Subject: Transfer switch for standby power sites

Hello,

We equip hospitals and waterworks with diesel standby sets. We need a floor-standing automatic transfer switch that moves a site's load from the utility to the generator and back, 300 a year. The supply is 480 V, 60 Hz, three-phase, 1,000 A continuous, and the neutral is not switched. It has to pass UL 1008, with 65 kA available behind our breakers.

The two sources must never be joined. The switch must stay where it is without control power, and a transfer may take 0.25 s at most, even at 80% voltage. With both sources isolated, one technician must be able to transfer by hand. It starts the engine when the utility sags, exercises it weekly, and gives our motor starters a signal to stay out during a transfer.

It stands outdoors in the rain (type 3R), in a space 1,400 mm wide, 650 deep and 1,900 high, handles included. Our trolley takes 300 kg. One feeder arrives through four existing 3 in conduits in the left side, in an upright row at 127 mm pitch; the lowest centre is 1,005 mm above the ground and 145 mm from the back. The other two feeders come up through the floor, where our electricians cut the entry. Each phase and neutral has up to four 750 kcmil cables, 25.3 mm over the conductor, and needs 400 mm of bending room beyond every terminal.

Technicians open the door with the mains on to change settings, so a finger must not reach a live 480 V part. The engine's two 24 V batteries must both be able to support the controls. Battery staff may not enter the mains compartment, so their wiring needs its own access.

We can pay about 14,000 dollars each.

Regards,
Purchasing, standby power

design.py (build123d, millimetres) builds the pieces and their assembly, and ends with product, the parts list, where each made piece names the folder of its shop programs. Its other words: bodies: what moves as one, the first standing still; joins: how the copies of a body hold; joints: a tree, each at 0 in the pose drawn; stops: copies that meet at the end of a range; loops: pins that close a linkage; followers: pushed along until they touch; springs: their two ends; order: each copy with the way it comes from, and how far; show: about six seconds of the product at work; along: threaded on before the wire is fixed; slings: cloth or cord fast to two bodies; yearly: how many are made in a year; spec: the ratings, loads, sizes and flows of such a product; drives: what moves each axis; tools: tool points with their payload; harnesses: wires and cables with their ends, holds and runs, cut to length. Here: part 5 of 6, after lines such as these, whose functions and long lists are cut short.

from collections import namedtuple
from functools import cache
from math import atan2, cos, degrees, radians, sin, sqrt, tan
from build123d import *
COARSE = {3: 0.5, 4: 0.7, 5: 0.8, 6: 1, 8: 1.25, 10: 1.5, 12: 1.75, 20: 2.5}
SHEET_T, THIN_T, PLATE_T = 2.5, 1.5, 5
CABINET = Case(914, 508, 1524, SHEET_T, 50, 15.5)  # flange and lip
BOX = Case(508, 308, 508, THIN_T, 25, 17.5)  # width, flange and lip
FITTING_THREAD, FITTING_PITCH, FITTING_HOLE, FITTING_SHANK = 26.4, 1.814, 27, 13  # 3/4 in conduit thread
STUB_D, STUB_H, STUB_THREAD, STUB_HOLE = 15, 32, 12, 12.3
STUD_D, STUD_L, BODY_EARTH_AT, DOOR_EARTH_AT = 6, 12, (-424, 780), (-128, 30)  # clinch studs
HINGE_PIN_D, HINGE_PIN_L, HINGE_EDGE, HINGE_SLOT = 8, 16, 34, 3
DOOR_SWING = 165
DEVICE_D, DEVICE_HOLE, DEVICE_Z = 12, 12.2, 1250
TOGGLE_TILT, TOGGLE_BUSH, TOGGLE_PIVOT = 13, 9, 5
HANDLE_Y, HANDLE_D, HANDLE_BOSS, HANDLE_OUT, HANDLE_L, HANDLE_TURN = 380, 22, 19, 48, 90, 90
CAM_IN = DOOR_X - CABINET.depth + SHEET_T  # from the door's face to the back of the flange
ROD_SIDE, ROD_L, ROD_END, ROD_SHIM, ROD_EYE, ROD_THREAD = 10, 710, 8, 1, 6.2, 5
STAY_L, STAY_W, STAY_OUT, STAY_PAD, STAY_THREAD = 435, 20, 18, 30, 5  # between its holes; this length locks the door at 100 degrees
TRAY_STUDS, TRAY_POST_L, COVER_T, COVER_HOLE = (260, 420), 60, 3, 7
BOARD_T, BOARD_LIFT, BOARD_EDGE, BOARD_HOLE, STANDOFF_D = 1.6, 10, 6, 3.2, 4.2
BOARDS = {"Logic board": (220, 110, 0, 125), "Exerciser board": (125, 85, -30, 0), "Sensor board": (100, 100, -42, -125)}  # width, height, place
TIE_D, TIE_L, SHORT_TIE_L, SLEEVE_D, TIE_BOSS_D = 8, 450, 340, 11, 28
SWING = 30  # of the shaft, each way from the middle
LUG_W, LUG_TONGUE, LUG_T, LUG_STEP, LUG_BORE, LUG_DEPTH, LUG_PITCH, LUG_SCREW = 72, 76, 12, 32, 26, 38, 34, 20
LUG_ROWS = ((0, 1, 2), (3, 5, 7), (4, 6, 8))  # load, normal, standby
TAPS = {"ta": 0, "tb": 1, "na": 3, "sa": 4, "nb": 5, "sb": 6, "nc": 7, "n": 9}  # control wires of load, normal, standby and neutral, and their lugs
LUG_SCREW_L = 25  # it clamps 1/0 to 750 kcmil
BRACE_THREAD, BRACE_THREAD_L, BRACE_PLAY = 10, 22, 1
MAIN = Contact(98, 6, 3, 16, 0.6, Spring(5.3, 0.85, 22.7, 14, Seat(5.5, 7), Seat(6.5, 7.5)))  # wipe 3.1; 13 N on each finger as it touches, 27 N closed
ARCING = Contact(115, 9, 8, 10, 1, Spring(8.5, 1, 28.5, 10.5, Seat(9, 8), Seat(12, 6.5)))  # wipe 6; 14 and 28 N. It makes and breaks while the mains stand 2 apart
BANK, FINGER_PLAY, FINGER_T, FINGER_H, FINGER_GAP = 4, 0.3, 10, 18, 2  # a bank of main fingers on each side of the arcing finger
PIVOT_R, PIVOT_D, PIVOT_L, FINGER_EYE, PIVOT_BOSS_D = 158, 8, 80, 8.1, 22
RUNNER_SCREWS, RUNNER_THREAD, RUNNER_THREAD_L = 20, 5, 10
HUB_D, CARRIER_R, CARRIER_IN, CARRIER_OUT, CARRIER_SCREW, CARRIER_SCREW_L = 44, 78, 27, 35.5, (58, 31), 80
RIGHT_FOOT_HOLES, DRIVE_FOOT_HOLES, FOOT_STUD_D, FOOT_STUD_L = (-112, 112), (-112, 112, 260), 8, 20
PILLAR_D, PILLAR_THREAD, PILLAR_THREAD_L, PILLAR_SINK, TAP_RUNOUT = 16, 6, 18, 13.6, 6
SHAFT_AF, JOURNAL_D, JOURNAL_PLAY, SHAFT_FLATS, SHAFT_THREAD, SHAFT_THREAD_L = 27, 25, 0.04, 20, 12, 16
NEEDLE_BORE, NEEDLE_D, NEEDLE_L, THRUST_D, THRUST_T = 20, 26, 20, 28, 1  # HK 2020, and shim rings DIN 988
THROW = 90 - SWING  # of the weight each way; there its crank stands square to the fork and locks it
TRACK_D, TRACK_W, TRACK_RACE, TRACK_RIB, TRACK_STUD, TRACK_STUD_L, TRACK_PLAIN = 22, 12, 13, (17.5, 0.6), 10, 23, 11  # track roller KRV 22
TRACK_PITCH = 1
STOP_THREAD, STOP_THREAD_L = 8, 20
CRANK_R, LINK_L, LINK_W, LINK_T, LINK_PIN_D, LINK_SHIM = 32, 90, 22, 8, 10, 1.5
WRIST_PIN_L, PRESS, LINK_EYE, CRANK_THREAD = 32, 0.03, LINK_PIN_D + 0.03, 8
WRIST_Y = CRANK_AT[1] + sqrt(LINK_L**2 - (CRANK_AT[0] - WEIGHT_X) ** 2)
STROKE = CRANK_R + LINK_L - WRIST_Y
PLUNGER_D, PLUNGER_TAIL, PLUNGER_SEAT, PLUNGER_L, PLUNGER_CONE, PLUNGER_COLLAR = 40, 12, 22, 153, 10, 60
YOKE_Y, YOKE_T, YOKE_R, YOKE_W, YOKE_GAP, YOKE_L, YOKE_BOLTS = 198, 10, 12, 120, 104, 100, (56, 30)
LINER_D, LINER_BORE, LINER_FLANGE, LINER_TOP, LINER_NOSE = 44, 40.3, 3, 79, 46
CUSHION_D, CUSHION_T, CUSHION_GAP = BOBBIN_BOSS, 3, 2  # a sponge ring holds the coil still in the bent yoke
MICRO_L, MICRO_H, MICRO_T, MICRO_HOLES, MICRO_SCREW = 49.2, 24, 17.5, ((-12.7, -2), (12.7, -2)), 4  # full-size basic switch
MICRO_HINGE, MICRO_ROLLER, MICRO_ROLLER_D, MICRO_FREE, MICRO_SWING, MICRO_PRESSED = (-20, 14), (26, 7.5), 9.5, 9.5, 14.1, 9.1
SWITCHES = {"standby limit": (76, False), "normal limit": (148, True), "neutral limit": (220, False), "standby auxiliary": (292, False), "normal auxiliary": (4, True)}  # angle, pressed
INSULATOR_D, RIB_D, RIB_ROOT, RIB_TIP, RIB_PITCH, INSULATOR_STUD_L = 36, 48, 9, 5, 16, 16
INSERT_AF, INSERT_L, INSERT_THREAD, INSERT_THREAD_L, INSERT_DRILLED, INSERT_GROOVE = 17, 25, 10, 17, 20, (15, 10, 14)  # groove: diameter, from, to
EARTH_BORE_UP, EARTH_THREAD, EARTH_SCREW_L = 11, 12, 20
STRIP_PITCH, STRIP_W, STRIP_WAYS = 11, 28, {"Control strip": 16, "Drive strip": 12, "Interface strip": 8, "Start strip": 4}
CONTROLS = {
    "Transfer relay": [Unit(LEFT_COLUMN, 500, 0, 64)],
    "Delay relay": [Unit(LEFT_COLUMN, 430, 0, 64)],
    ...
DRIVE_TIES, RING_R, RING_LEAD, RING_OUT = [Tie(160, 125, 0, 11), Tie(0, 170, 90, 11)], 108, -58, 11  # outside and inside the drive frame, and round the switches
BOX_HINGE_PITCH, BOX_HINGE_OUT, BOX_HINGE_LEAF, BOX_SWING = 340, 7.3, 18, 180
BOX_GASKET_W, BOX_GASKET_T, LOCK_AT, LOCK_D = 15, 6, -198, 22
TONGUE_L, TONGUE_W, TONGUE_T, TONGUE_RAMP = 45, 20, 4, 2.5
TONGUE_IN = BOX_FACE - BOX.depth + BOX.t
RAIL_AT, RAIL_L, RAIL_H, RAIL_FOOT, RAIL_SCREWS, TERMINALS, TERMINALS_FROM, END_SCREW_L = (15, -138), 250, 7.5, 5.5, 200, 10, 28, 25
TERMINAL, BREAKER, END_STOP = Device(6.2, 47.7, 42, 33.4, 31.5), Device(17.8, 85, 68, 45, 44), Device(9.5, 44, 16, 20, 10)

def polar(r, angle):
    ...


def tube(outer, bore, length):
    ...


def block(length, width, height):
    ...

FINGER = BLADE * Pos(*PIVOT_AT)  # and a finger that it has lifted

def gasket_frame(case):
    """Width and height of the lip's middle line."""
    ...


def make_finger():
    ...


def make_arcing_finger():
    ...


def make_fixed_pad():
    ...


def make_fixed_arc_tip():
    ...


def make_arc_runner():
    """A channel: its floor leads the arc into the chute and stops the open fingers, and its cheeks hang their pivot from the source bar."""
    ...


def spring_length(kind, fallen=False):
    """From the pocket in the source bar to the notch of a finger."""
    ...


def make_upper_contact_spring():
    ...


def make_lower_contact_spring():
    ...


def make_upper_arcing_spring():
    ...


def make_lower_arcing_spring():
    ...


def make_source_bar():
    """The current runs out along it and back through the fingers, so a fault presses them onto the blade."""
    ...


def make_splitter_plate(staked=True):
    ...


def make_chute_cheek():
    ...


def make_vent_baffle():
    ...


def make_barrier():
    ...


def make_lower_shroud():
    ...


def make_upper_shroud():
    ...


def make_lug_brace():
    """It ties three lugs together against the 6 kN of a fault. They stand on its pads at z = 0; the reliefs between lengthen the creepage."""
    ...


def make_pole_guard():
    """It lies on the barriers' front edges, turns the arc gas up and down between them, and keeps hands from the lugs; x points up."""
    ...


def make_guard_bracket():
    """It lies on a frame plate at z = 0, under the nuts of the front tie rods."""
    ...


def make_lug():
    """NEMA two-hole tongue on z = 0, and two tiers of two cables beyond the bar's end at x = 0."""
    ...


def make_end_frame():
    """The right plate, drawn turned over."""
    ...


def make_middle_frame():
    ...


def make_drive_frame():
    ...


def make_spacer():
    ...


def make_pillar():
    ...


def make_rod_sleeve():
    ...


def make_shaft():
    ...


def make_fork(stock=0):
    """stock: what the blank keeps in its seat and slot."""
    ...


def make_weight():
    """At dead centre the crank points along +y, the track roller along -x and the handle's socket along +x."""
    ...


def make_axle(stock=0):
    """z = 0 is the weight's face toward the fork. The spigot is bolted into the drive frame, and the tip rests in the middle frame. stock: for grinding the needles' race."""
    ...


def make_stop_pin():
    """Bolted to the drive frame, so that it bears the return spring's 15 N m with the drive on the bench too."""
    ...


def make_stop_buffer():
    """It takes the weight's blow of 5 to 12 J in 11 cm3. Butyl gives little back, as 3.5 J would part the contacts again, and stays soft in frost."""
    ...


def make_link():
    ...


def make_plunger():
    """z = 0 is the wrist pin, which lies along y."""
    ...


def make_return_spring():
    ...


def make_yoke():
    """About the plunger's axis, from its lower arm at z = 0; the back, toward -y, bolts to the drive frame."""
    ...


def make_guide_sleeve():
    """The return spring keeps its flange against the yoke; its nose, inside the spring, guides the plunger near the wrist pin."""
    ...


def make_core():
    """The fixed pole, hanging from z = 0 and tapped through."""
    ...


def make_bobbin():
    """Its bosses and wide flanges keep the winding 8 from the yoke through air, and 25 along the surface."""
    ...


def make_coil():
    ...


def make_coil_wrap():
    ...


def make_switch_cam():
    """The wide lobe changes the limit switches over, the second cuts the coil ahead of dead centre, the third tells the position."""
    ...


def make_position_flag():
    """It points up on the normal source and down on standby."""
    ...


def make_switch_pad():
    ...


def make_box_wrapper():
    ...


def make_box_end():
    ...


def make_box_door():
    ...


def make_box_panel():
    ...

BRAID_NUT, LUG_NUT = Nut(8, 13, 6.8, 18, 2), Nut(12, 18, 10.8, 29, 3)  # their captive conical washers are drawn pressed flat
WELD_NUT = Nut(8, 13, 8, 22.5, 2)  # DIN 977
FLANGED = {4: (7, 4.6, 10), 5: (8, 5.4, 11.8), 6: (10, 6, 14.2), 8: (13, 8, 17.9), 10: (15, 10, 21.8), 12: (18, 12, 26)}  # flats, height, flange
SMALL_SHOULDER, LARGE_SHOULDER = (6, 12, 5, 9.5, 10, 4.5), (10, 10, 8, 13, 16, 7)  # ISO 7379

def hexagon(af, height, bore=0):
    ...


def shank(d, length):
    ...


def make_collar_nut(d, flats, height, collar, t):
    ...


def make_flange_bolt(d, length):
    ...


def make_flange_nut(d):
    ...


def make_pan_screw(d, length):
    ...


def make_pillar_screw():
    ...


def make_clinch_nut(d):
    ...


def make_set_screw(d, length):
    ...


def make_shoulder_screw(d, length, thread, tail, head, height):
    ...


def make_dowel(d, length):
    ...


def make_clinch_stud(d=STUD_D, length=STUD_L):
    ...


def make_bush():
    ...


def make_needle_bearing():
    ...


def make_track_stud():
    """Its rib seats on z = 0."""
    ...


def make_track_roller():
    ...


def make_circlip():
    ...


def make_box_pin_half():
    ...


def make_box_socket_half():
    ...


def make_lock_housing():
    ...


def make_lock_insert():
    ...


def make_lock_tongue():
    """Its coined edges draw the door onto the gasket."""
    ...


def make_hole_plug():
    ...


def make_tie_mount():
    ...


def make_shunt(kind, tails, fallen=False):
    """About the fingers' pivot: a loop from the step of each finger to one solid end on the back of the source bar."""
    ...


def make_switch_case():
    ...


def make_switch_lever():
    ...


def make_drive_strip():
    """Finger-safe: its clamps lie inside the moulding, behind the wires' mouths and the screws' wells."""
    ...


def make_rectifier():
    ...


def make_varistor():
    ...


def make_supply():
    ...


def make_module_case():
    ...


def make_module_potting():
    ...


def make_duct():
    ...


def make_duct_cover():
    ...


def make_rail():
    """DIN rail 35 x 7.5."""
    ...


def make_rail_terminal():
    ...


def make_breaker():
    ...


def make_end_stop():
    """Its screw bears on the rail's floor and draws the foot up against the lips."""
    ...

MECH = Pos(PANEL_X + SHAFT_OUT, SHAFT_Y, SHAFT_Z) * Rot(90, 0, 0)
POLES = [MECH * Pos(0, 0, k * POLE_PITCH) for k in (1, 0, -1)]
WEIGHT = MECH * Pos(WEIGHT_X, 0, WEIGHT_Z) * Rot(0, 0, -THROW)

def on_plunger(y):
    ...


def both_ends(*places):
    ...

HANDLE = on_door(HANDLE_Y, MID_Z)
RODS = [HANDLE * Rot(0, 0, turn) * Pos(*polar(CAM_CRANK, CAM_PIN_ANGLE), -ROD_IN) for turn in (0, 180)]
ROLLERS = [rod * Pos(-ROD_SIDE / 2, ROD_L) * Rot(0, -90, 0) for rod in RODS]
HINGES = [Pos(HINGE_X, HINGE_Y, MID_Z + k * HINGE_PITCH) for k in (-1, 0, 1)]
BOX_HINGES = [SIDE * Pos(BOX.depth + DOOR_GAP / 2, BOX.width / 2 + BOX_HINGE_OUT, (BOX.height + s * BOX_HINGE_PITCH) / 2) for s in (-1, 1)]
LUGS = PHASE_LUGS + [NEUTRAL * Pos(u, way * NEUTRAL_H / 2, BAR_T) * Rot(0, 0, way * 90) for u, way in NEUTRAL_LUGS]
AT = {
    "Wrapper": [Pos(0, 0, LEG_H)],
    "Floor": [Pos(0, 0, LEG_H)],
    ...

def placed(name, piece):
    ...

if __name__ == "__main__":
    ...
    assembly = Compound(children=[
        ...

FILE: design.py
        *placed("Braid nut", make_collar_nut(*BRAID_NUT)),  # Braid nut
        *placed("Source bar", make_source_bar()),  # Source bar
        *placed("Finger", make_finger()),  # Finger
        *placed("Finger pivot", make_dowel(PIVOT_D, PIVOT_L)),  # Finger pivot
        *placed("Upper contact spring", make_upper_contact_spring()),  # Upper contact spring
        *placed("Lower contact spring", make_lower_contact_spring()),  # Lower contact spring
        *placed("Upper arcing shunt", make_shunt(ARCING, 1)),  # Upper arcing shunt
        *placed("Lower arcing shunt", make_shunt(ARCING, 1, fallen=True)),  # Lower arcing shunt
        *placed("Upper shunt", make_shunt(MAIN, BANK)),  # Upper shunt
        *placed("Lower shunt", make_shunt(MAIN, BANK, fallen=True)),  # Lower shunt
        *placed("Fixed pad", make_fixed_pad()),  # Fixed pad
        *placed("Arcing finger", make_arcing_finger()),  # Arcing finger
        *placed("Fixed arc tip", make_fixed_arc_tip()),  # Fixed arc tip
        *placed("Upper arcing spring", make_upper_arcing_spring()),  # Upper arcing spring
        *placed("Lower arcing spring", make_lower_arcing_spring()),  # Lower arcing spring
        *placed("Arc runner", make_arc_runner()),  # Arc runner
        *placed("Runner bolt", make_flange_bolt(RUNNER_THREAD, 10)),  # Runner bolt
        *placed("Splitter plate", make_splitter_plate()),  # Splitter plate
        *placed("Chute cheek", make_chute_cheek()),  # Chute cheek
        *placed("Vent baffle", make_vent_baffle()),  # Vent baffle
        *placed("Barrier", make_barrier()),  # Barrier
        *placed("Upper shroud", make_upper_shroud()),  # Upper shroud
        *placed("Lower shroud", make_lower_shroud()),  # Lower shroud
        *placed("Lug", make_lug()),  # Lug
        *placed("Lug screw", make_set_screw(LUG_SCREW, LUG_SCREW_L)),  # Lug screw
        *placed("Lug bolt", make_flange_bolt(12, 40)),  # Lug bolt
        *placed("Lug nut", make_collar_nut(*LUG_NUT)),  # Lug nut
        *placed("Sense screw", make_pan_screw(4, 8)),  # Sense screw
        *placed("Lug brace", make_lug_brace()),  # Lug brace
        *placed("Brace bolt", make_flange_bolt(BRACE_THREAD, 35)),  # Brace bolt
        *placed("Guard bracket", make_guard_bracket()),  # Guard bracket
        *placed("Guard clinch nut", make_clinch_nut(4)),  # Guard clinch nut
        *placed("Pole guard", make_pole_guard()),  # Pole guard
        *placed("Guard screw", make_pan_screw(4, 10)),  # Guard screw

        *placed("End frame", make_end_frame()),  # End frame
        *placed("Middle frame", make_middle_frame()),  # Middle frame
        *placed("Drive frame", make_drive_frame()),  # Drive frame
        *placed("Tie rod", shank(TIE_D, TIE_L)),  # Tie rod
        *placed("Short tie rod", shank(TIE_D, SHORT_TIE_L)),  # Short tie rod
        *placed("Tie nut", make_flange_nut(TIE_D)),  # Tie nut
        *placed("Rod sleeve", make_rod_sleeve()),  # Rod sleeve
        *placed("Spacer", make_spacer()),  # Spacer
        *placed("Pillar", make_pillar()),  # Pillar
        *placed("Pillar screw", make_pillar_screw()),  # Pillar screw
        *placed("Pillar bolt", make_flange_bolt(PILLAR_THREAD, 20)),  # Pillar bolt
        *placed("Shaft", make_shaft()),  # Shaft
        *placed("Shaft bush", make_bush()),  # Shaft bush
        *placed("Fork", make_fork()),  # Fork
        *placed("Switch cam", make_switch_cam()),  # Switch cam
        *placed("Position flag", make_position_flag()),  # Position flag
        *placed("Shaft nut", make_flange_nut(SHAFT_THREAD)),  # Shaft nut
        *placed("Weight", make_weight()),  # Weight
        *placed("Weight bearing", make_needle_bearing()),  # Weight bearing
        *placed("Thrust washer", tube(THRUST_D, NEEDLE_BORE + 0.1, THRUST_T)),  # Thrust washer
        *placed("Track stud", make_track_stud()),  # Track stud
        *placed("Track roller", make_track_roller()),  # Track roller
        *placed("Axle", make_axle()),  # Axle
        *placed("Axle bolt", make_flange_bolt(12, 25)),  # Axle bolt
        *placed("Circlip", make_circlip()),  # Circlip
        *placed("Stop pin", make_stop_pin()),  # Stop pin
        *placed("Stop bolt", make_flange_bolt(STOP_THREAD, 16)),  # Stop bolt
        *placed("Stop buffer", make_stop_buffer()),  # Stop buffer
        *placed("Crank shim", tube(16, LINK_PIN_D + 0.1, LINK_SHIM)),  # Crank shim
        *placed("Crank screw", make_shoulder_screw(*LARGE_SHOULDER)),  # Crank screw
        *placed("Link", make_link()),  # Link
        *placed("Wrist pin", make_dowel(LINK_PIN_D, WRIST_PIN_L)),  # Wrist pin
        *placed("Plunger", make_plunger()),  # Plunger
        *placed("Return spring", make_return_spring()),  # Return spring
        *placed("Yoke", make_yoke()),  # Yoke
        *placed("Yoke bolt", make_flange_bolt(8, 16)),  # Yoke bolt
        *placed("Guide sleeve", make_guide_sleeve()),  # Guide sleeve
        *placed("Bobbin", make_bobbin()),  # Bobbin
        *placed("Coil", make_coil()),  # Coil
        *placed("Coil wrap", make_coil_wrap()),  # Coil wrap
        *placed("Coil cushion", tube(CUSHION_D, LINER_D + 2, CUSHION_T)),  # Coil cushion
        *placed("Core", make_core()),  # Core
        *placed("Core bolt", make_flange_bolt(12, 25)),  # Core bolt
        *placed("Drive strip", make_drive_strip()),  # Drive strip
        *placed("Rectifier", make_rectifier()),  # Rectifier
        *placed("Varistor", make_varistor()),  # Varistor
        *placed("Drive screw", make_pan_screw(4, 8)),  # Drive screw
        *placed("Switch tie mount", make_tie_mount()),  # Switch tie mount
        *placed("Switch pad", make_switch_pad()),  # Switch pad
        *placed("Limit switch", make_switch_case()),  # Limit switch
        *placed("Switch lever", make_switch_lever()),  # Switch lever
        *placed("Switch screw", make_pan_screw(MICRO_SCREW, 25)),  # Switch screw

        *placed("Box wrapper", make_box_wrapper()),  # Box wrapper
        *placed("Box end", make_box_end()),  # Box end
        *placed("Box pin half", make_box_pin_half()),  # Box pin half
        *placed("Box socket half", make_box_socket_half()),  # Box socket half
        *placed("Hole plug", make_hole_plug()),  # Hole plug
        *placed("Box bolt", make_flange_bolt(8, 16)),  # Box bolt
        *placed("Box nut", make_flange_nut(8)),  # Box nut
        *placed("Box door", make_box_door()),  # Box door
        *placed("Box gasket", block(gasket_frame(BOX)[0], BOX_GASKET_W, BOX_GASKET_T)),  # Box gasket
        *placed("Box earth stud", make_clinch_stud()),  # Box earth stud
        *placed("Box earth nut", make_flange_nut(STUD_D)),  # Box earth nut
        *placed("Lock housing", make_lock_housing()),  # Lock housing
        *placed("Lock insert", make_lock_insert()),  # Lock insert
        *placed("Lock nut", hexagon(27, 5, LOCK_D)),  # Lock nut
        *placed("Lock tongue", make_lock_tongue()),  # Lock tongue
        *placed("Box panel", make_box_panel()),  # Box panel
        *placed("Box clinch nut", make_clinch_nut(4)),  # Box clinch nut
        *placed("Unit clinch nut", make_clinch_nut(5)),  # Unit clinch nut
        *placed("DC supply", make_supply()),  # DC supply
        *placed("Supply bolt", make_flange_bolt(5, 10)),  # Supply bolt
        *placed("Module case", make_module_case()),  # Module case
        *placed("Module potting", make_module_potting()),  # Module potting
        *placed("Module bolt", make_flange_bolt(5, 30)),  # Module bolt
        *placed("Duct", make_duct()),  # Duct
        *placed("Duct cover", make_duct_cover()),  # Duct cover
        *placed("Box screw", make_pan_screw(4, 8)),  # Box screw
        *placed("Box tie mount", make_tie_mount()),  # Box tie mount
        *placed("Rail", make_rail()),  # Rail
        *placed("Rail terminal", make_rail_terminal()),  # Rail terminal
        *placed("Breaker", make_breaker()),  # Breaker
        *placed("Output breaker", make_breaker()),  # Output breaker
        *placed("End stop", make_end_stop()),  # End stop
        *placed("End stop screw", make_pan_screw(4, END_SCREW_L)),  # End stop screw
    ])


# The product

def every(*names):
    return [f"{name}-{k + 1}" for name in names for k in range(len(AT[name]))]


def share(name, k, of=3):
    """The copies that belong to the k-th of so many like units: poles, contact gaps, lugs or posts."""
    each = len(AT[name]) // of
    return every(name)[k * each:(k + 1) * each]


def of_gap(kind, k):
    """The springs or the shunts of the k-th contact gap; even ones are the normal source's."""
    return share(f"{'Lower' if k % 2 else 'Upper'} {kind}", k // 2)


def place(copy):
    name, k = copy.rsplit("-", 1)
    return AT[name][int(k) - 1]


def point(at, *offset):
    return [round(v, 3) for v in (at * Pos(*(offset or (0, 0, 0)))).position]

def thread(male, d, start, end, pitch=None):
    return {"male": male, "d": d, "pitch": pitch or COARSE[d], "from": [0, 0, start], "to": [0, 0, end]}


def made(material, finish, *names, **more):
    return {name: {"folder": name.lower().replace(" ", "_"), "material": material, "finish": finish, **more} for name in names}


def standard(size, *names):
    return {name: {"bought": size} for name in names}


def bought(what, material, finish, grams, *names, **more):
    return {name: {"bought": what, "material": material, "finish": finish, "grams": grams, **more} for name in names}


def flange_bolts(d, length, grams, *names, coat="zinc plated", finish="zinc steel"):
    return bought(f"serrated hex flange bolt M{d} x {length}, class 8.8, {coat}, DIN 6921", "steel, class 8.8", finish, grams, *names, threads=[thread(True, d, -2 * COARSE[d], -length)])


def washer_nuts(nut, grams, name):
    return bought(f"hex nut M{nut.d}, class 8, with a captive conical spring washer", "steel, class 8", ZINC, grams, name, threads=[thread(False, nut.d, nut.t, nut.t + nut.height)])


def wire_screws(d, length, grams, name):
    return bought(f"socket set screw M{d} x {length} for lugs, aluminium 6262-T9, tinned", "aluminium 6262-T9", "tinned aluminium", grams, name, threads=[thread(True, d, 0, -length)])


def flange_nuts(d, grams, *names):
    return bought(f"serrated flange nut M{d}, class 8, zinc plated, DIN 6923", "steel, class 8", ZINC, grams, *names, threads=[thread(False, d, 0, FLANGED[d][1])])


def joined(how, base, copies):
    return [[base, copy, how] for copy in copies]


def paired(how, copies, bases):
    return [[copy, base, how] for copy, base in zip(copies, bases)]


def put(copies, way=None, travel=40, **more):
    """A step of the order; a piece's name stands for all its copies."""
    copies = [copies] if isinstance(copies, str) else copies
    return {"put": [c for name in copies for c in (every(name) if name in AT else [name])], **({"from": way, "travel": travel} if way else {}), **more}


def group(name, *steps):
    return {"group": name, "steps": list(steps)}


STEEL, TURNING, COPPER, LAMINATE = "mild steel S235", "free-cutting steel 11SMnPb30", "copper ETP", "GPO-3 laminate"
GREY, BOX_GREY, ZINC, BLACK, RED = "#96958f paint", "#7f8985 paint", "zinc steel", "black plastic", "#a5342a plastic"
HINGE = "weld-on drop hinge 14 x 80 with locating tongues, 60 kg a pair"
BOX_HINGE = "weld-on flag hinge 14 x 80, leaves 18 x 3"
LAMP = "panel indicator lamp 12 mm, LED, 12 V DC, with a panel seal"
TOGGLE = "toggle switch with a short bush M12 x 9, DPDT, 10 A 480 V, with a panel seal"
DISCONNECT = "toggle switch-disconnector, 2 poles, 600 V 25 A, 8 kV, finger-safe clamps"
L_HANDLE = "key-locking L handle, quarter turn, 8 mm square"
LOCK = "quarter-turn cabinet lock M22, slotted insert"
MICROSWITCH = "basic snap-action switch 49 x 17.5, short roller lever, 6.3 tabs in a terminal shroud, 15 A 480 V"
MODULE = "potted diode module, battery selector 24 V 10 A"
HOLDER = "clip holder for a 9 V battery, with solder contacts"
TRACK_ROLLER = "needle track roller bearing KRV 22, stud M10x1 with a hexagon socket and a locking patch"
FITTING = [thread(True, FITTING_THREAD, 0, -FITTING_SHANK, FITTING_PITCH)]

PIECES = {
    **made(STEEL, GREY, "Wrapper", "Floor", "Roof", "Leg", "Drip shield", "Lifting tab", "Collar stud", "Door", "Rod guide", "Door keeper", "Board tray", "Stay plate", "Stay post"),
    **made(STEEL, BOX_GREY, "Box wrapper", "Box end", "Box door"),
    **made(STEEL, "#a9a9a3 paint", "Box panel"),
    **made(STEEL, "white paint", "Back panel"),
    **made(STEEL, "red paint", "Position flag"),
    **made(STEEL, ZINC, "Latch cam", "Latch rod", "Door stay", "End frame", "Middle frame", "Drive frame", "Spacer", "Pillar", "Weight", "Link", "Yoke"),
    **made(STEEL, "copper", "Arc runner"),
    **made("steel DC01", ZINC, "Splitter plate", set=True),
    **made("galvanised steel DX51D", ZINC, "Toggle bracket", "Interface cover", "Guard bracket", "Cable cleat"),
    **made(TURNING, ZINC, "Plunger", "Core", "Manual handle"),
    **made("steel C45", ZINC, "Stop pin"),
    **made("alloy steel 42CrMo4", ZINC, "Shaft", "Axle"),  # these and the fork from quenched and tempered stock: a fault's peak puts 680 N m on shaft and fork, and 7.9 kN on roller and axle
    **made("alloy steel 42CrMo4", "blackened steel", "Fork"),
    **made("spring steel", "blackened steel", "Upper contact spring", "Lower contact spring", "Upper arcing spring", "Lower arcing spring", "Return spring"),
    **made(COPPER, "silver", "Source bar", "Load bar", "Neutral plate"),
    **made(COPPER, "copper", "Blade", "Finger", "Arcing finger"),
    **made("silver contact AgSnO2", "silver", "Moving pad", "Fixed pad"),  # the oxide keeps them from welding; they have a silver back for brazing
    **made("tungsten-copper contact", "bronze", "Moving arc tip", "Fixed arc tip"),
    **made("aluminium 6061-T6", "tinned aluminium", "Lug", "Earth bar"),
    **made("brass C360", "brass", "Guide sleeve", "Insulator insert"),
    **made("cast epoxy", "#7a2e1e plastic", "Insulator"),
    **made("copper winding", "copper", "Coil"),
    **made("insulation winding", "#d8c9a0 plastic", "Coil wrap", flexible=True),
    **made("BMC", "#2c2c2e plastic", "Pole shell"),
    **made("BMC", "#6f7275 plastic", "Carrier half"),
    **made(LAMINATE, RED, "Barrier", "Chute cheek", "Vent baffle", "Lug brace", "Pole guard", "Switch pad"),
    **made("filament-wound GRP", "#b9b06a plastic", "Rod sleeve", "Hub sleeve"),
    **made("acetal (POM)", "white plastic", "Latch roller", "Switch cam"),
    **made("rubber", "black rubber", "Stop buffer"),
    **made("phenolic laminate", "#6b4226 plastic", "Bobbin"),
    **made("PC", "#1d1d1f plastic", "Label"),
    **made("PC", "clear", "Board cover"),
    **made("PC V0", "clear", "Upper shroud", "Lower shroud", "Control cover", "Rectifier cover"),
    **made("FR4", "green", *BOARDS),

    **standard("ISO7045 M3x6", "Board screw"),
    **standard("ISO7045 M4x8", "Control screw", "Clip screw", "Bracket screw", "Interface screw", "Sense screw", "Drive screw", "Hood screw", "Box screw"),
    **standard("ISO7045 M4x10", "Guard screw"),
    **standard("ISO7045 M4x12", "Rose screw"),
    **standard(f"ISO7045 M4x{END_SCREW_L}", "End stop screw"),
    **standard("ISO7045 M6x12", "Cover screw"),
    **standard(f"ISO10642 M{PILLAR_THREAD}x20", "Pillar screw"),
    **standard(f"ROD M{TIE_D}x{TIE_L}", "Tie rod"),
    **standard(f"ROD M{TIE_D}x{SHORT_TIE_L}", "Short tie rod"),
    **standard(f"STANDOFF M3x{BOARD_LIFT}", "Board standoff"),
    **standard("CLINCH M4", "Clinch nut", "Panel clinch nut", "Guard clinch nut", "Box clinch nut"),
    **standard("CLINCH M5", "Unit clinch nut"),
    **standard(f"ISO4035 M{ROD_THREAD}", "Pivot locknut"),
    **standard(f"STUD M{INSERT_THREAD}x{INSULATOR_STUD_L}", "Insulator stud"),
    **standard(f"STUD M{FOOT_STUD_D}x{FOOT_STUD_L}", "Foot stud"),
    **standard(f"STUD M{STUD_D}x{STUD_L}", "Earth stud", "Tray stud", "Box earth stud"),
    **flange_bolts(5, 10, 4.2, "Cam bolt", "Runner bolt"),
    **flange_bolts(5, 10, 4.2, "Supply bolt", coat="black oxide", finish="blackened steel"),
    **flange_bolts(5, 30, 6.8, "Module bolt"),
    **flange_bolts(PILLAR_THREAD, 20, 8.4, "Pillar bolt"),
    **flange_bolts(8, 16, 15.8, "Yoke bolt", "Stop bolt", "Box bolt"),
    **flange_bolts(8, 30, 20.5, "Braid bolt"),
    **flange_bolts(8, 45, 26, "Earth bolt"),
    **flange_bolts(10, 25, 30, "Neutral bolt"),
    **flange_bolts(BRACE_THREAD, 35, 35, "Brace bolt"),
    **flange_bolts(12, 25, 45.8, "Axle bolt", "Core bolt"),
    **flange_bolts(12, 40, 57, "Lug bolt"),
    **flange_nuts(4, 1.5, "Rose nut"),
    **flange_nuts(6, 3.8, "Earth nut", "Box earth nut"),
    **flange_nuts(8, 7.9, "Tie nut", "Foot nut", "Box nut"),
    **flange_nuts(10, 13, "Panel nut"),
    **bought("all-metal locking flange nut M12, class 8, zinc plated, DIN 6927", "steel, class 8", ZINC, 22.3, "Shaft nut", threads=[thread(False, 12, 0, FLANGED[12][1])]),
    **bought("all-metal locking flange nut M5, class 8, zinc plated, DIN 6927", "steel, class 8", ZINC, 2, "Carrier nut", threads=[thread(False, 5, 0, FLANGED[5][1])]),
    **bought(f"socket cap screw M5 x {CARRIER_SCREW_L}, class 8.8, with a captive washer, ISO 10644", "steel, class 8.8", ZINC, 14, "Carrier screw",
             threads=[thread(True, 5, 23 - CARRIER_SCREW_L, 1 - CARRIER_SCREW_L)]),
    **bought("pan head screw M4 x 25, ISO 7045, with a locking patch", "steel", ZINC, 3, "Switch screw", threads=[thread(True, MICRO_SCREW, -1.4, -25)]),
    **bought("hex weld nut M8 with flange, DIN 977", STEEL, "white paint", 12, "Back nut", threads=[thread(False, WELD_NUT.d, 0, WELD_NUT.t + WELD_NUT.height)]),
    **washer_nuts(BRAID_NUT, 8.3, "Braid nut"),
    **washer_nuts(LUG_NUT, 28, "Lug nut"),
    **wire_screws(EARTH_THREAD, EARTH_SCREW_L, 4.8, "Earth screw"),
    **wire_screws(LUG_SCREW, LUG_SCREW_L, 17, "Lug screw"),
    **bought("shim washer DIN 988 6 x 12 x 1", "steel", ZINC, 0.7, "Rod shim"),
    **bought("shim washer DIN 988 10 x 16 x 1.5", "steel", ZINC, 1.4, "Crank shim"),
    **bought("shoulder screw 6 x 12, M5, ISO 7379, 12.9, with a locking patch", "alloy steel 12.9", "blackened steel", 6.4, "Rod pivot screw", "Roller screw", threads=[thread(True, 5, -2.4, -9.5)]),
    **bought("shoulder screw 10 x 10, M8, ISO 7379, 12.9, with a locking patch", "alloy steel 12.9", "blackened steel", 20.4, "Crank screw", threads=[thread(True, 8, -2.8, -13)]),
    **bought("hexagon standoff M6 x 60, female-female, 10 across flats, brass", "brass", "brass", 39, "Cover post", threads=[thread(False, 6, 0, 14), thread(False, 6, TRAY_POST_L, TRAY_POST_L - 14)]),
    **bought("flanged wrapped bush 25 x 28 x 11.5, flange 35 x 1.5, PTFE-lined, ISO 3547", "steel, bronze and PTFE", "bronze", 15, "Shaft bush"),
    **bought("drawn cup needle bearing HK2020, 20 x 26 x 20", "bearing steel, hardened", "steel", 24, "Weight bearing"),
    **bought("shim washer DIN 988 20 x 28 x 1", "steel", "steel", 2.4, "Thrust washer"),
    **bought(TRACK_ROLLER, "bearing steel, hardened", "steel", 26, "Track stud", threads=[thread(True, TRACK_STUD, -TRACK_PLAIN, -TRACK_STUD_L, TRACK_PITCH)]),
    **bought(TRACK_ROLLER, "bearing steel, hardened", "steel", 21, "Track roller"),
    **bought(f"hardened dowel pin {LINK_PIN_D} x {WRIST_PIN_L}, ISO 8734", "steel, hardened", "steel", 19.5, "Wrist pin"),
    **bought(f"hardened dowel pin {PIVOT_D} x {PIVOT_L}, ISO 8734", "steel, hardened", "steel", 31, "Finger pivot"),
    **bought("shaft circlip DIN 471 20 x 1.2, groove 19 x 1.3", "spring steel", "blackened steel", 1.3, "Circlip"),

    **bought("knurled thumb screw M5 x 12", "steel", ZINC, 24, "Stay screw", threads=[thread(True, STAY_THREAD, -1.6, -12)]),
    **bought(HINGE, STEEL, GREY, 62, "Hinge pin half"),
    **bought(HINGE, STEEL, GREY, 48, "Hinge socket half"),
    **bought(BOX_HINGE, STEEL, BOX_GREY, 64, "Box pin half"),
    **bought(BOX_HINGE, STEEL, BOX_GREY, 51, "Box socket half"),
    **bought(L_HANDLE, "zinc", "chrome", 65, "Handle rose"),
    **bought(L_HANDLE, "zinc", "chrome", 205, "Handle", threads=[thread(False, 5, 0.3 - CAM_IN - PLATE_T, 12.3 - CAM_IN - PLATE_T)]),
    **bought(LOCK, "zinc", "black paint", 40, "Lock housing", threads=[thread(True, LOCK_D, 0, -18, 1.5)]),
    **bought(LOCK, "zinc", "chrome", 25, "Lock insert", threads=[thread(False, 5, 0.3 - TONGUE_IN - TONGUE_T, 12.3 - TONGUE_IN - TONGUE_T)]),
    **bought("hex lock nut M22x1.5", "steel", ZINC, 10, "Lock nut", threads=[thread(False, LOCK_D, 0, 5, 1.5)]),
    **bought(f"flat tongue {TONGUE_L} with lead-in edges for a quarter-turn lock", "steel", ZINC, 25, "Lock tongue"),
    **bought("EPDM sponge gasket strip 25 x 10, self-adhesive", "foam", "black rubber", 55, "Long gasket"),
    **bought("EPDM sponge gasket strip 25 x 10, self-adhesive, short", "foam", "black rubber", 30, "Short gasket"),
    **bought("EPDM sponge gasket strip 15 x 6, self-adhesive", "foam", "black rubber", 6, "Box gasket"),
    **bought("silicone sponge washer 66 x 46 x 3, self-adhesive", "foam", "red rubber", 2.2, "Coil cushion"),
    **bought("conduit connector 3/4 in, set-screw type", "steel", ZINC, 70, "Conduit connector", threads=FITTING),
    **bought("conduit closure plug 3/4 in, hexagon head", "steel", ZINC, 110, "Roof closure", threads=FITTING),
    **bought("conduit chase nipple 3/4 in", "steel", ZINC, 39, "Chase nipple", threads=FITTING),
    **bought("hex lock nut 3/4 in, 32 across flats, 5.5 high", "steel", ZINC, 15, "Conduit locknut", threads=[thread(False, FITTING_THREAD, 0, 5.5, FITTING_PITCH)]),
    **bought("capped conduit stub M12", "PA6", "#4b4a44 plastic", 7, "Roof stub", threads=[thread(True, STUB_THREAD, 0, -10, 1.5)]),
    **bought("EPDM sealing washer for a 3/4 in fitting, 34 x 1.5", "rubber EPDM", "black rubber", 0.7, "Closure seal"),
    **bought("EPDM sealing washer for an M12 fitting, 16 x 1.5", "rubber EPDM", "black rubber", 0.2, "Stub seal"),
    **bought("hex lock nut M12x1.5, 15 across flats, 2.8 high", "brass", "nickel", 1.9, "Stub locknut", threads=[thread(False, STUB_THREAD, 0, 2.8, 1.5)]),
    **bought("sealing hole plug 13 mm, head 24", "rubber", "black rubber", 2, "Hole plug"),
    **bought("rubber grommet for a 25 mm hole, 25 x 19, 1.5 mm panel", "rubber", "black rubber", 2.5, "Grommet", flexible=True),
    **bought("spring tool clip for 16 mm rod", "spring steel", ZINC, 3.7, "Handle clip", flexible=True),
    **bought("cable tie mount 28 x 28, self-adhesive", "PA6", "white plastic", 1.6, "Door tie mount", "Wall tie mount", "Panel tie mount", "Switch tie mount", "Box tie mount"),

    **bought("flexible copper braid 200 mm2, with pressed ferrules at both ends and in the middle", "copper braid", "copper", 800, "Braid"),
    **bought("flexible copper braid, four tails of 25 mm2, with press-welded ends", "copper braid", "copper", 52, "Upper shunt", "Lower shunt"),
    **bought("flexible copper braid, 35 mm2, with press-welded ends", "copper braid", "copper", 18, "Upper arcing shunt", "Lower arcing shunt"),
    **bought(LAMP, "brass, nickel-plated", "nickel", 12, "Lamp bezel", threads=[thread(True, DEVICE_D, 0, -22, 1)]),
    **bought(LAMP, "PC", "#12261b plastic", 0.6, "Green lens"),
    **bought(LAMP, "PC", "#8e1d15 plastic", 0.6, "Red lens"),
    **bought(LAMP, "PC", "#c9a83c plastic", 0.6, "Amber lens"),
    **bought("hex lock nut M12x1, 15 across flats, 2.5 high", "brass", "nickel", 1.7, "Lamp nut", threads=[thread(False, DEVICE_D, 0, 2.5, 1)]),
    **bought("hex lock nut M12x1, 14 across flats, 2.5 high", "brass", "nickel", 1.1, "Toggle nut", threads=[thread(False, DEVICE_D, 0, 2.5, 1)]),
    **bought(TOGGLE, "brass and thermoset", "nickel", 25, "Toggle case", threads=[thread(True, DEVICE_D, 0.5, TOGGLE_BUSH, 1)]),
    **bought(TOGGLE, "brass", "chrome", 5.5, "Toggle lever"),
    **bought(MICROSWITCH, "bakelite", BLACK, 27, "Limit switch"),
    **bought(MICROSWITCH, "stainless steel 304", "stainless steel", 3.5, "Switch lever"),
    **bought("9 V block battery 6LR61 with snap terminals, alkaline", "steel case with cells", "dark grey paint", 45, "Battery"),
    **bought(HOLDER, "PP", BLACK, 6, "Battery holder", flexible=True),
    **bought(HOLDER, "brass, nickel-plated", "nickel", 0.4, "Battery contact"),
    **bought("power relay, coil 12 V DC 1.2 W, DPDT 10 A 600 V", "PC", "#c7b98d plastic", 90, "Transfer relay"),
    **bought("time delay relay 12 V DC 1.2 W, DPDT 10 A 600 V", "PC", BLACK, 110, "Delay relay"),
    **{name: bought(f"barrier terminal strip, {ways} ways, 600 V 20 A", "bakelite", BLACK, 10 * ways, name)[name] for name, ways in STRIP_WAYS.items() if name != "Drive strip"},
    **bought("finger-safe terminal strip, 12 ways, two wires a clamp, 600 V 20 A, IP20", "PA6-GF30 V0", "light grey plastic", 130, "Drive strip"),
    **bought(DISCONNECT, "PA6-GF30 V0", "light grey plastic", 150, "Disconnect"),
    **bought(DISCONNECT, "PA6-GF30 V0", RED, 1, "Disconnect lever"),
    **bought("control transformer EI 57, 480 V to 12 V, 20 VA, with a thermal fuse", "steel and copper", "dark grey paint", 520, "Control transformer"),
    **bought("sensing transformer EI 42, 277 V to 2 x 12 V, 5 VA, with a thermal fuse", "steel and copper", "dark grey paint", 200, "Interface transformer"),
    **bought("wirewound resistor 4.7 ohm 100 W, on its bracket", "ceramic", "#2f5d3a paint", 150, "Coil resistor"),
    **bought("fuse block, 4 poles, 600 V, with class CC time-delay fuses of 2 A or a neutral link", "PA6-GF30 V0", "light grey plastic", 220, "Fuse block"),
    **bought("bridge rectifier 1600 V 25 A", "epoxy", BLACK, 20, "Rectifier"),
    **bought("block varistor 550 V", "epoxy", "#28479c plastic", 22, "Varistor"),
    **bought("enclosed DC converter 24 V to 12 V, 100 W, flange mounted", "steel case", "#8b8d86 paint", 1100, "DC supply"),
    **bought(MODULE, "aluminium A380", "aluminium", 195, "Module case"),
    **bought(MODULE, "epoxy", BLACK, 330, "Module potting"),
    **bought("slotted wiring duct 28 x 50", "PVC", "white plastic", 66, "Duct"),
    **bought("snap-on cover for a wiring duct 28 wide", "PVC", "white plastic", 20, "Duct cover", flexible=True),
    **bought("DIN rail 35 x 7.5, slotted", "steel", ZINC, 85, "Rail"),
    **bought("rail terminal 4 mm2 32 A", "PA6-GF30 V0", "light grey plastic", 8.7, "Rail terminal"),
    **bought("circuit breaker 1-pole C10 60 V DC", "PA6-GF30 V0", "light grey plastic", 110, "Breaker"),
    **bought("circuit breaker 1-pole C2 60 V DC", "PA6-GF30 V0", "light grey plastic", 110, "Output breaker"),
    **bought("screw end stop for a 35 mm rail", "PA6-GF30 V0", "light grey plastic", 7.5, "End stop", threads=[thread(False, 4, RAIL_FOOT, RAIL_FOOT + END_STOP.depth)]),
}

DOOR_BODY = [
    *every("Door", "Long gasket", "Short gasket", "Label", "Lamp bezel", "Green lens", "Red lens", "Amber lens", "Lamp nut", "Handle rose", "Rose screw", "Rose nut",
           "Rod guide", "Door keeper", "Stay plate", "Door stay", "Stay screw", "Tray stud", "Board tray", "Cover post", "Board cover", "Cover screw", "Grommet", "Board standoff", *BOARDS, "Battery holder", "Battery",
           "Battery contact", "Board screw", "Door tie mount"),
    *every("Hinge socket half"), "Toggle case-1", "Toggle nut-1", "Earth stud-2", "Earth nut-2",
]
PHASES, ENDS, TOGGLE_NAMES = "ABC", ("upper", "lower"), ("test toggle", "pause toggle", "start toggle")
FINGER_ROWS, ARCING_FINGERS = ([f"{source} {what} {phase}" for phase in PHASES for source in ("normal", "standby")] for what in ("fingers", "arcing finger"))
BODIES = {
    "cabinet": ["Wrapper-1"],
    "door": DOOR_BODY,
    "handle": [*every("Handle", "Latch cam", "Rod shim", "Rod pivot screw", "Pivot locknut"), "Cam bolt-1"],
    **{f"{end} rod": [f"Latch rod-{k}", f"Roller screw-{k}"] for k, end in enumerate(ENDS, 1)},
    **{f"{end} roller": [f"Latch roller-{k}"] for k, end in enumerate(ENDS, 1)},
    **{name: [copy] for name, copy in zip(TOGGLE_NAMES, every("Toggle lever"))},
    "disconnect toggle": every("Disconnect lever"),
    "weight": every("Weight", "Weight bearing", "Track stud", "Crank shim", "Crank screw"),
    "track roller": every("Track roller"),
    "link": every("Link"),
    "plunger": every("Plunger", "Wrist pin"),
    "shaft": every("Shaft", "Fork", "Switch cam", "Position flag", "Shaft nut", "Carrier half", "Hub sleeve", "Carrier screw", "Carrier nut", "Blade", "Moving pad", "Moving arc tip"),
    **{name: share("Finger", k, 6) + share("Fixed pad", k, 6) for k, name in enumerate(FINGER_ROWS)},  # each finger rocks by itself, on its own spring and tail of the shunt
    **{name: share("Arcing finger", k, 6) + share("Fixed arc tip", k, 6) for k, name in enumerate(ARCING_FINGERS)},
    **{name: [copy] for name, copy in zip(SWITCHES, every("Switch lever"))},
    "box door": [*every("Box door", "Box gasket", "Lock housing", "Lock nut", "Box socket half"), "Box earth stud-2", "Box earth nut-2"],
    "box lock": [*every("Lock insert", "Lock tongue"), "Cam bolt-2"],
}

OUT, IN, RIGHT, LEFT, ABOVE, BELOW = [1, 0, 0], [-1, 0, 0], [0, 1, 0], [0, -1, 0], [0, 0, 1], [0, 0, -1]


def hinge(name, on, at, axis, span=None, moves=None, **more):
    return {"name": name, "type": "hinge", "on": on, "moves": moves or name, "at": point(at), "axis": axis, **({"range": span} if span else {}), **more}


JOINTS = [
    hinge("door", "cabinet", HINGES[1], BELOW, [0, DOOR_SWING], after={"handle": HANDLE_TURN}, holds_by="hand"),  # its stay can lock it at 100 degrees; without it, the open door lifts off its pins
    hinge("handle", "door", HANDLE, IN, [0, HANDLE_TURN], holds_by=["Handle rose-1", "Handle-1"]),
    *[hinge(f"{end} rod", "handle", at, OUT) for end, at in zip(ENDS, RODS)],
    *[hinge(f"{end} roller", f"{end} rod", at, RIGHT) for end, at in zip(ENDS, ROLLERS)],
    *[hinge(name, on, at, RIGHT, [start, start + 2 * TOGGLE_TILT], holds_by=[f"Toggle case-{k}", f"Toggle lever-{k}"])
      for k, (name, on, at, start) in enumerate(zip(TOGGLE_NAMES, ("door", "cabinet", "cabinet"), AT["Toggle lever"], (-TOGGLE_TILT, 0, 0)), 1)],
    hinge("disconnect toggle", "cabinet", AT["Disconnect lever"][0], RIGHT, [0, 2 * TOGGLE_TILT], holds_by=["Disconnect-1", "Disconnect lever-1"]),
    hinge("transfer", "cabinet", WEIGHT, LEFT, [0, 2 * THROW], moves="weight"),
    hinge("link", "weight", AT["Link"][0], LEFT),
    hinge("track roller", "weight", AT["Track roller"][0], LEFT),
    {"name": "plunger", "type": "slide", "on": "cabinet", "moves": "plunger", "at": point(on_plunger(YOKE_Y)), "axis": ABOVE, "range": [0, round(STROKE, 1)]},
    hinge("shaft", "cabinet", MECH, RIGHT, [0, 2 * SWING]),
    *[hinge(name, "cabinet", at, *((RIGHT, [-kind.wipe - 0.5, 0]) if k % 2 else (LEFT, [-0.5, kind.wipe])))
      for kind, names in ((MAIN, FINGER_ROWS), (ARCING, ARCING_FINGERS)) for k, (name, at) in enumerate(zip(names, both_ends(FINGER)))],
    *[hinge(name, "cabinet", at, RIGHT, [-pressed * MICRO_PRESSED, MICRO_SWING - pressed * MICRO_PRESSED]) for (name, (_, pressed)), at in zip(SWITCHES.items(), AT["Switch lever"])],
    hinge("box door", "cabinet", BOX_HINGES[0], ABOVE, [0, BOX_SWING], after={"box lock": 90}, holds_by="hand", lifts_off=True),
    hinge("box lock", "box door", AT["Lock insert"][0], RIGHT, [0, 90], holds_by=["Lock housing-1", "Lock insert-1"]),
]

JOINS = [
    *joined("weld", "Wrapper-1", every("Floor", "Roof", "Lifting tab", "Hinge pin half") + every("Collar stud")[:6]),  # MIG
    *paired("press", every("Earth stud", "Box earth stud"), every("Wrapper", "Board tray", "Box wrapper", "Box door")),
    *joined("weld", "Floor-1", every("Leg", "Stay post")),
    *joined("weld", "Roof-1", every("Drip shield")),
    *joined("weld", "Door-1", every("Rod guide", "Door keeper", "Board tray", "Hinge socket half", "Stay plate")),  # stitches
    *joined("glue", "Door-1", every("Long gasket", "Short gasket", "Label", "Door tie mount")),
    *paired("glue", every("Green lens", "Red lens", "Amber lens"), every("Lamp bezel")),  # sealed on by the lamp's maker
    *joined("press", "Board tray-1", every("Board standoff", "Tray stud")),
    *joined("snap", "Board tray-1", every("Grommet")),
    *joined("snap", "Battery holder-1", every("Battery")),
    *joined("glue", "Wrapper-1", every("Wall tie mount")),
    *joined("glue", "Back panel-1", every("Panel tie mount")),
    *joined("glue", "Box panel-1", every("Box tie mount")),
    *paired("glue", every("Switch tie mount"), len(SWITCHES) * every("End frame") + len(DRIVE_TIES) * every("Drive frame")),
    *joined("weld", "Back panel-1", every("Back nut")),
    *joined("press", "Back panel-1", every("Panel clinch nut", "Insulator stud", "Foot stud")),
    *paired("press", every("Guard clinch nut"), 2 * every("Guard bracket")[::-1]),
    *joined("press", "Box panel-1", every("Box clinch nut", "Unit clinch nut")),
    *joined("press", "Interface cover-1", every("Clinch nut")),
    *[join for k, post in enumerate(every("Insulator")) for join in joined("overmould", post, share("Insulator insert", k, 2))],
    *joined("clamp", "Manual handle-1", every("Handle clip")),
    # pads, ferrules and the shunts' solid ends are silver-brazed by resistance heating
    *[join for k in range(3) for join in joined("solder", f"Blade-{k + 1}", share("Moving pad", k) + share("Moving arc tip", k) + share("Braid", k))],
    *paired("solder", every("Fixed pad", "Fixed arc tip"), every("Finger", "Arcing finger")),
    *[join for k in range(6) for n, shunt in enumerate(of_gap("shunt", k)) for join in joined("solder", shunt, [f"Source bar-{k + 1}", *share("Finger", 2 * k + n, 12)])],
    *[join for k in range(6) for join in joined("solder", *of_gap("arcing shunt", k), [f"Source bar-{k + 1}", f"Arcing finger-{k + 1}"])],
    *[join for k in range(6) for cheek in share("Chute cheek", k, 6) for join in joined("stake", cheek, share("Splitter plate", k, 6))],
    *[join for k in range(3) for barrier in every("Barrier")[k:k + 2] for join in joined("snap", barrier, share("Upper shroud", k) + share("Lower shroud", k))],
    *paired("press", every("Shaft bush"), every("End frame", "Middle frame")),
    *joined("press", "Weight-1", every("Weight bearing")),
    *joined("snap", "Axle-1", every("Circlip")),
    *joined("press", "Plunger-1", every("Wrist pin")),
    *joined("glue", "Bobbin-1", every("Coil", "Coil cushion")),  # by the varnish, and by the sponge's own adhesive
    *joined("glue", "Coil-1", every("Coil wrap")),
    *joined("weld", "Box wrapper-1", every("Box end", "Box pin half") + every("Collar stud")[6:]),
    *joined("glue", "Wrapper-1", every("Box wrapper")),  # it is bolted, on a bed of sealant that keeps rain from the holes
    *joined("snap", "Box wrapper-1", every("Hole plug")),
    *joined("weld", "Box door-1", every("Box socket half")),
    *joined("glue", "Box door-1", every("Box gasket")),
    *joined("glue", "Module case-1", every("Module potting")),  # poured in by the module's maker
    *joined("snap", "Duct-2", every("Duct cover")),
]

SPRINGS = [
    {"copy": "Return spring-1", "from": ["plunger", point(on_plunger(WRIST_Y + PLUNGER_SEAT))], "to": ["cabinet", point(on_plunger(YOKE_Y - LINER_FLANGE))]},
    *[{"copy": copy, "from": ["cabinet", point(place(copy))], "to": [name, point(place(copy), 0, 0, spring_length(kind, k % 2))]}
      for what, kind, names in (("contact spring", MAIN, FINGER_ROWS), ("arcing spring", ARCING, ARCING_FINGERS)) for k, name in enumerate(names) for copy in of_gap(what, k)],
]


def from_blade(angle, lower=False):
    """A way at this angle to the closed blade, or its image in the standby source's gap."""
    x, z = polar(1, SWING + angle)
    return [x, 0, -z if lower else z]


def gap_steps(k):
    """The fixed contact and the arc chute of one gap."""
    toward, ways = from_blade(-90, k % 2), (RIGHT, LEFT) if k % 2 else (LEFT, RIGHT)
    first, second = share("Chute cheek", k, 6)[::-1 if k % 2 else 1]
    fingers, pads = ([*share(main, 2 * k, 12), f"{arcing}-{k + 1}", *share(main, 2 * k + 1, 12)] for main, arcing in (("Finger", "Arcing finger"), ("Fixed pad", "Fixed arc tip")))
    return [
        group(f"fingers {k + 1}", put(fingers[::2]), put(pads[::2], toward), put(fingers[1::2], toward), put(pads[1::2], toward)),
        group(f"fixed contact {k + 1}", put(f"Source bar-{k + 1}"), put(of_gap("contact spring", k) + of_gap("arcing spring", k), toward), put(f"@fingers {k + 1}", toward),
              *[put(of_gap(what, k), from_blade(k % 2 * kind.wipe, k % 2)) for what, kind in (("arcing shunt", ARCING), ("shunt", MAIN))],
              put(f"Arc runner-{k + 1}", toward, 50), put(f"Finger pivot-{k + 1}", LEFT, 90), *[put(share("Runner bolt", 2 * k + n, 12), way) for n, way in enumerate(ways)]),
        group(f"chute {k + 1}", put(first), put(share("Splitter plate", k, 6), LEFT), put(second, LEFT)),
    ]


def pole_steps(k):
    phase, pads = PHASES[k], list(zip(share("Moving pad", k), share("Moving arc tip", k)))
    carriers, shells = share("Carrier half", k), share("Pole shell", k)
    load, normal, standby = (row[k] for row in LUG_ROWS)
    return [
        *gap_steps(2 * k), *gap_steps(2 * k + 1),
        group(f"moving contact {phase}",
              put(share("Braid", k)), put(share("Blade", k), from_blade(0)), put(pads[0], from_blade(90)), put(pads[1], from_blade(-90)),
              put(carriers[0], RIGHT, 60), put(share("Hub sleeve", k), LEFT, 60), put(carriers[1], LEFT, 60),
              put(share("Carrier screw", k), LEFT, 100), put(share("Carrier nut", k), RIGHT),
              put(share("Load bar", k), IN), *[put(bolt, path=[[32, 0, 0], [0, 0, 70 if n < 2 else -70]]) for n, bolt in enumerate(share("Braid bolt", k))],
              put(share("Braid nut", k), IN)),
        group(f"pole {phase}",
              put(shells[0]), put(f"@chute {2 * k + 2}", LEFT, 100), put([f"@moving contact {phase}", f"@chute {2 * k + 1}"], LEFT, 110),
              *[put(f"@fixed contact {2 * k + n}", LEFT, 100) for n in (1, 2)], put(share("Vent baffle", k), LEFT, 100), put(shells[1], LEFT, 60),
              *lug_steps([load, normal]), *lug_steps([standby], ([-40, 0, 0], [0, -80, 0]))),
    ]


def of_lugs(name, lugs):
    return [copy for k in lugs for copy in share(name, k, len(LUGS))]


def sense_screws(lugs):
    return [copy for k, copy in zip(TAPS.values(), every("Sense screw")) if k in lugs]


def lug_steps(lugs, nut_path=([-300, 0, 0],)):
    return [*[put(of_lugs(name, lugs), OUT, 300) for name in ("Lug", "Lug screw", "Lug bolt")], put(of_lugs("Lug nut", lugs), path=list(nut_path)), put(sense_screws(lugs), OUT, 300)]


def stack_steps(k):
    """Each pole is bolted to the braces before the next barrier shuts out the spanner."""
    braces = [put("Lug brace", RIGHT, 380)] if k == len(POLES) - 1 else []
    return [put(f"@pole {PHASES[k]}", LEFT, 450), *braces, put(every("Brace bolt")[k::len(POLES)], path=[[-40, 0, 0], [0, -450, 0]]),
            put(share("Upper shroud", k) + share("Lower shroud", k), LEFT, 450), put(f"Barrier-{k + 1}", LEFT, 450)]


def past_lever(way):
    """Off a toggle's bush, then along its thrown lever."""
    out, up = polar(way * 70, TOGGLE_TILT)
    return [[way * (TOGGLE_BUSH - 1), 0, 0], [out, 0, up]]


def through_door(copy, first):
    return put(copy, path=[first, [CABINET.depth + 30, 0, 0]])


def hung(name, way, **swung):
    """A door is dropped onto its pins unlatched, and latched after."""
    return put(name, path=[[0, 0, HINGE_PIN_L + 0.5], [120 * v for v in way]], **swung)


ORDER = [
    # welded body
    put("Wrapper"), put("Earth stud-1", OUT), put("Floor", BELOW, 60), put("Roof", ABOVE, 60), put("Leg", BELOW), put("Drip shield", OUT), put("Lifting tab", IN),
    put(every("Collar stud")[:6], OUT, 580), put("Hinge pin half", OUT, 80), through_door("Stay post", [-10, 0, 60]),
    put("Conduit connector", LEFT), through_door("Conduit locknut-1", [0, 80, 0]),
    put(["Closure seal", "Stub seal"], ABOVE, 70), put(["Roof closure", "Roof stub"], ABOVE, 70), through_door("Conduit locknut-2", [0, 0, -80]), through_door("Stub locknut", [0, 0, -80]),
    put("Earth nut-1", path=[[-20, 0, 0], [0, 80, 0], [100, 0, 0]]), through_door(every("Wall tie mount")[:-1], [0, 80, 0]), through_door(every("Wall tie mount")[-1], [0, -80, 0]),
    # side box
    group("box", put("Box wrapper"), put("Box end-1", BELOW), put("Box end-2", ABOVE), put(every("Collar stud")[6:], RIGHT, 340), put("Box pin half", IN), put("Hole plug", LEFT),
          put("Box earth stud-1", IN), put("Box earth nut-1", path=[[60, 0, 0], [0, 120, 0]])),
    put("@box", RIGHT), put("Box bolt", RIGHT, 360), through_door("Box nut", [0, -80, 0]), through_door("Chase nipple", [0, -80, 0]), put("Conduit locknut-3", RIGHT, 340),
    group("box panel", put("Box panel"), put(["Box clinch nut", "Unit clinch nut"], LEFT), put("DC supply", RIGHT), put("Supply bolt", RIGHT, 120),
          put(["Module case", "Module potting"], RIGHT, 120), put("Module bolt", RIGHT, 120),
          put(["Duct", "Rail", "Box tie mount"], RIGHT, 120), put("Box screw", RIGHT, 120),
          *[put(copy, OUT, 360) for copy in ("End stop-2", "Output breaker", *reversed(every("Breaker", "Rail terminal")), "End stop-1")],
          put("End stop screw", RIGHT, 120), put("Duct cover", RIGHT, 80)),
    put("@box panel", RIGHT, 340), put(every("Panel nut")[6:], RIGHT, 340),
    # poles, drive and switch
    *[step for k in range(3) for step in pole_steps(k)],
    group("coil", put("Bobbin"), put("Coil", in_place="wound"), put("Coil wrap", in_place="wound"), put("Coil cushion", ABOVE)),
    group("plunger", put("Plunger"), put("Link", BELOW), put("Wrist pin", LEFT, 50), put("Return spring", ABOVE, 140)),
    group("solenoid", put("Yoke"), put("@coil", RIGHT, 100), put("Guide sleeve", BELOW, 110), put("Core", BELOW, 170), put("Core bolt", ABOVE), put("@plunger", BELOW, 120)),
    group("weight", put("Weight"), put("Weight bearing-1", LEFT), put("Weight bearing-2", RIGHT), put(["Track stud", "Track roller"], RIGHT)),
    # A spring compressor, between the plunger's collar and the yoke, holds the return spring's 440 N until the drive has its frame and stop. The manual handle then winds it
    # to dead centre with 45 N, and a rod holds it there while it goes onto the switch, whose shaft then swings free. The handle lets it down onto the stop.
    group("drive", put("Axle"), put("Thrust washer-1", RIGHT, 75), put("@weight", RIGHT, 75), put("Thrust washer-2", RIGHT), put("Circlip", RIGHT),
          put("Crank shim", LEFT, 80), put("@solenoid", ABOVE, 80), put("Crank screw", LEFT, 90),
          put("Drive frame", LEFT), put(["Axle bolt", "Yoke bolt"], LEFT), put("Stop pin", RIGHT, 130), put("Stop bolt", LEFT), put("Stop buffer", RIGHT, 130),
          put(["Drive strip", "Rectifier", "Varistor"], LEFT), put("Drive screw", LEFT, 50),
          *[put(copy, way, 120) for copy, way in zip(every("Switch tie mount")[len(SWITCHES):], (LEFT, RIGHT))]),
    group("middle frame", put("Middle frame"), put("Shaft bush-2", RIGHT), put("Pillar", LEFT), put("Pillar screw", RIGHT)),
    *[group(f"guard bracket {k}", put(f"Guard bracket-{k}"), put(every("Guard clinch nut")[2 - k::2], IN, 60)) for k in (1, 2)],

    group("switch", put("End frame"), put("Shaft bush-1", LEFT), put(["Tie rod", "Short tie rod"], LEFT), put("@guard bracket 2", RIGHT), put(every("Tie nut")[:4], RIGHT),
          put("Rod sleeve", LEFT, 450), put("Shaft", LEFT, 500),
          put("Barrier-4", LEFT, 450), *[step for k in (2, 1, 0) for step in stack_steps(k)],
          put("@middle frame", LEFT, 150), put("@guard bracket 1", LEFT, 150), put(every("Tie nut")[4:6], LEFT, 150), put("Fork", LEFT, 150), put("Shaft nut-1", LEFT, 150),
          put("Spacer", LEFT, 150), put("@drive", LEFT, 150), put([*every("Tie nut")[6:], "Pillar bolt"], LEFT),
          put("Switch pad", RIGHT), put(every("Switch tie mount")[:len(SWITCHES)], RIGHT, 50),
          put("Switch cam", RIGHT), put(["Limit switch", "Switch lever"], RIGHT), put("Switch screw", RIGHT, 50), put("Position flag", RIGHT), put("Shaft nut-2", RIGHT)),
    # back panel
    *[group(f"post {k + 1}", put(share("Insulator insert", k, 2)), put(post, in_place="poured")) for k, post in enumerate(every("Insulator"))],
    group("neutral", put("Neutral plate"), *lug_steps((9, 10, 11))),
    group("toggles", put("Toggle bracket"), put(every("Toggle case")[1:] + every("Toggle lever")[1:], path=past_lever(-1)), put(every("Toggle nut")[1:], path=past_lever(1))),
    group("interface", put("Interface cover"), put("Clinch nut", IN, 60), put("Interface strip", OUT), put("Interface screw", OUT)),
    group("panel", put("Back panel"), put(["Back nut", "Panel clinch nut", "Insulator stud", "Foot stud"], IN),
          put([*CONTROLS, "Disconnect lever", "Cable cleat", "Handle clip", "Panel tie mount", "@post 1", "@post 2", "Earth bar"], OUT),
          put(["Control screw", "Clip screw"], OUT, 70),
          put("@toggles", OUT, 70), put("@interface", OUT, 80), put("Bracket screw", OUT, 90), put(["Earth screw", "Earth bolt", "Manual handle"], OUT, 100),
          put("@neutral", OUT, 60), put("Neutral bolt", OUT, 120), put("@switch", OUT, 180), put("Foot nut", OUT, 360),
          put("Rectifier cover", LEFT, 180), put(every("Hood screw")[2:], LEFT, 180)),
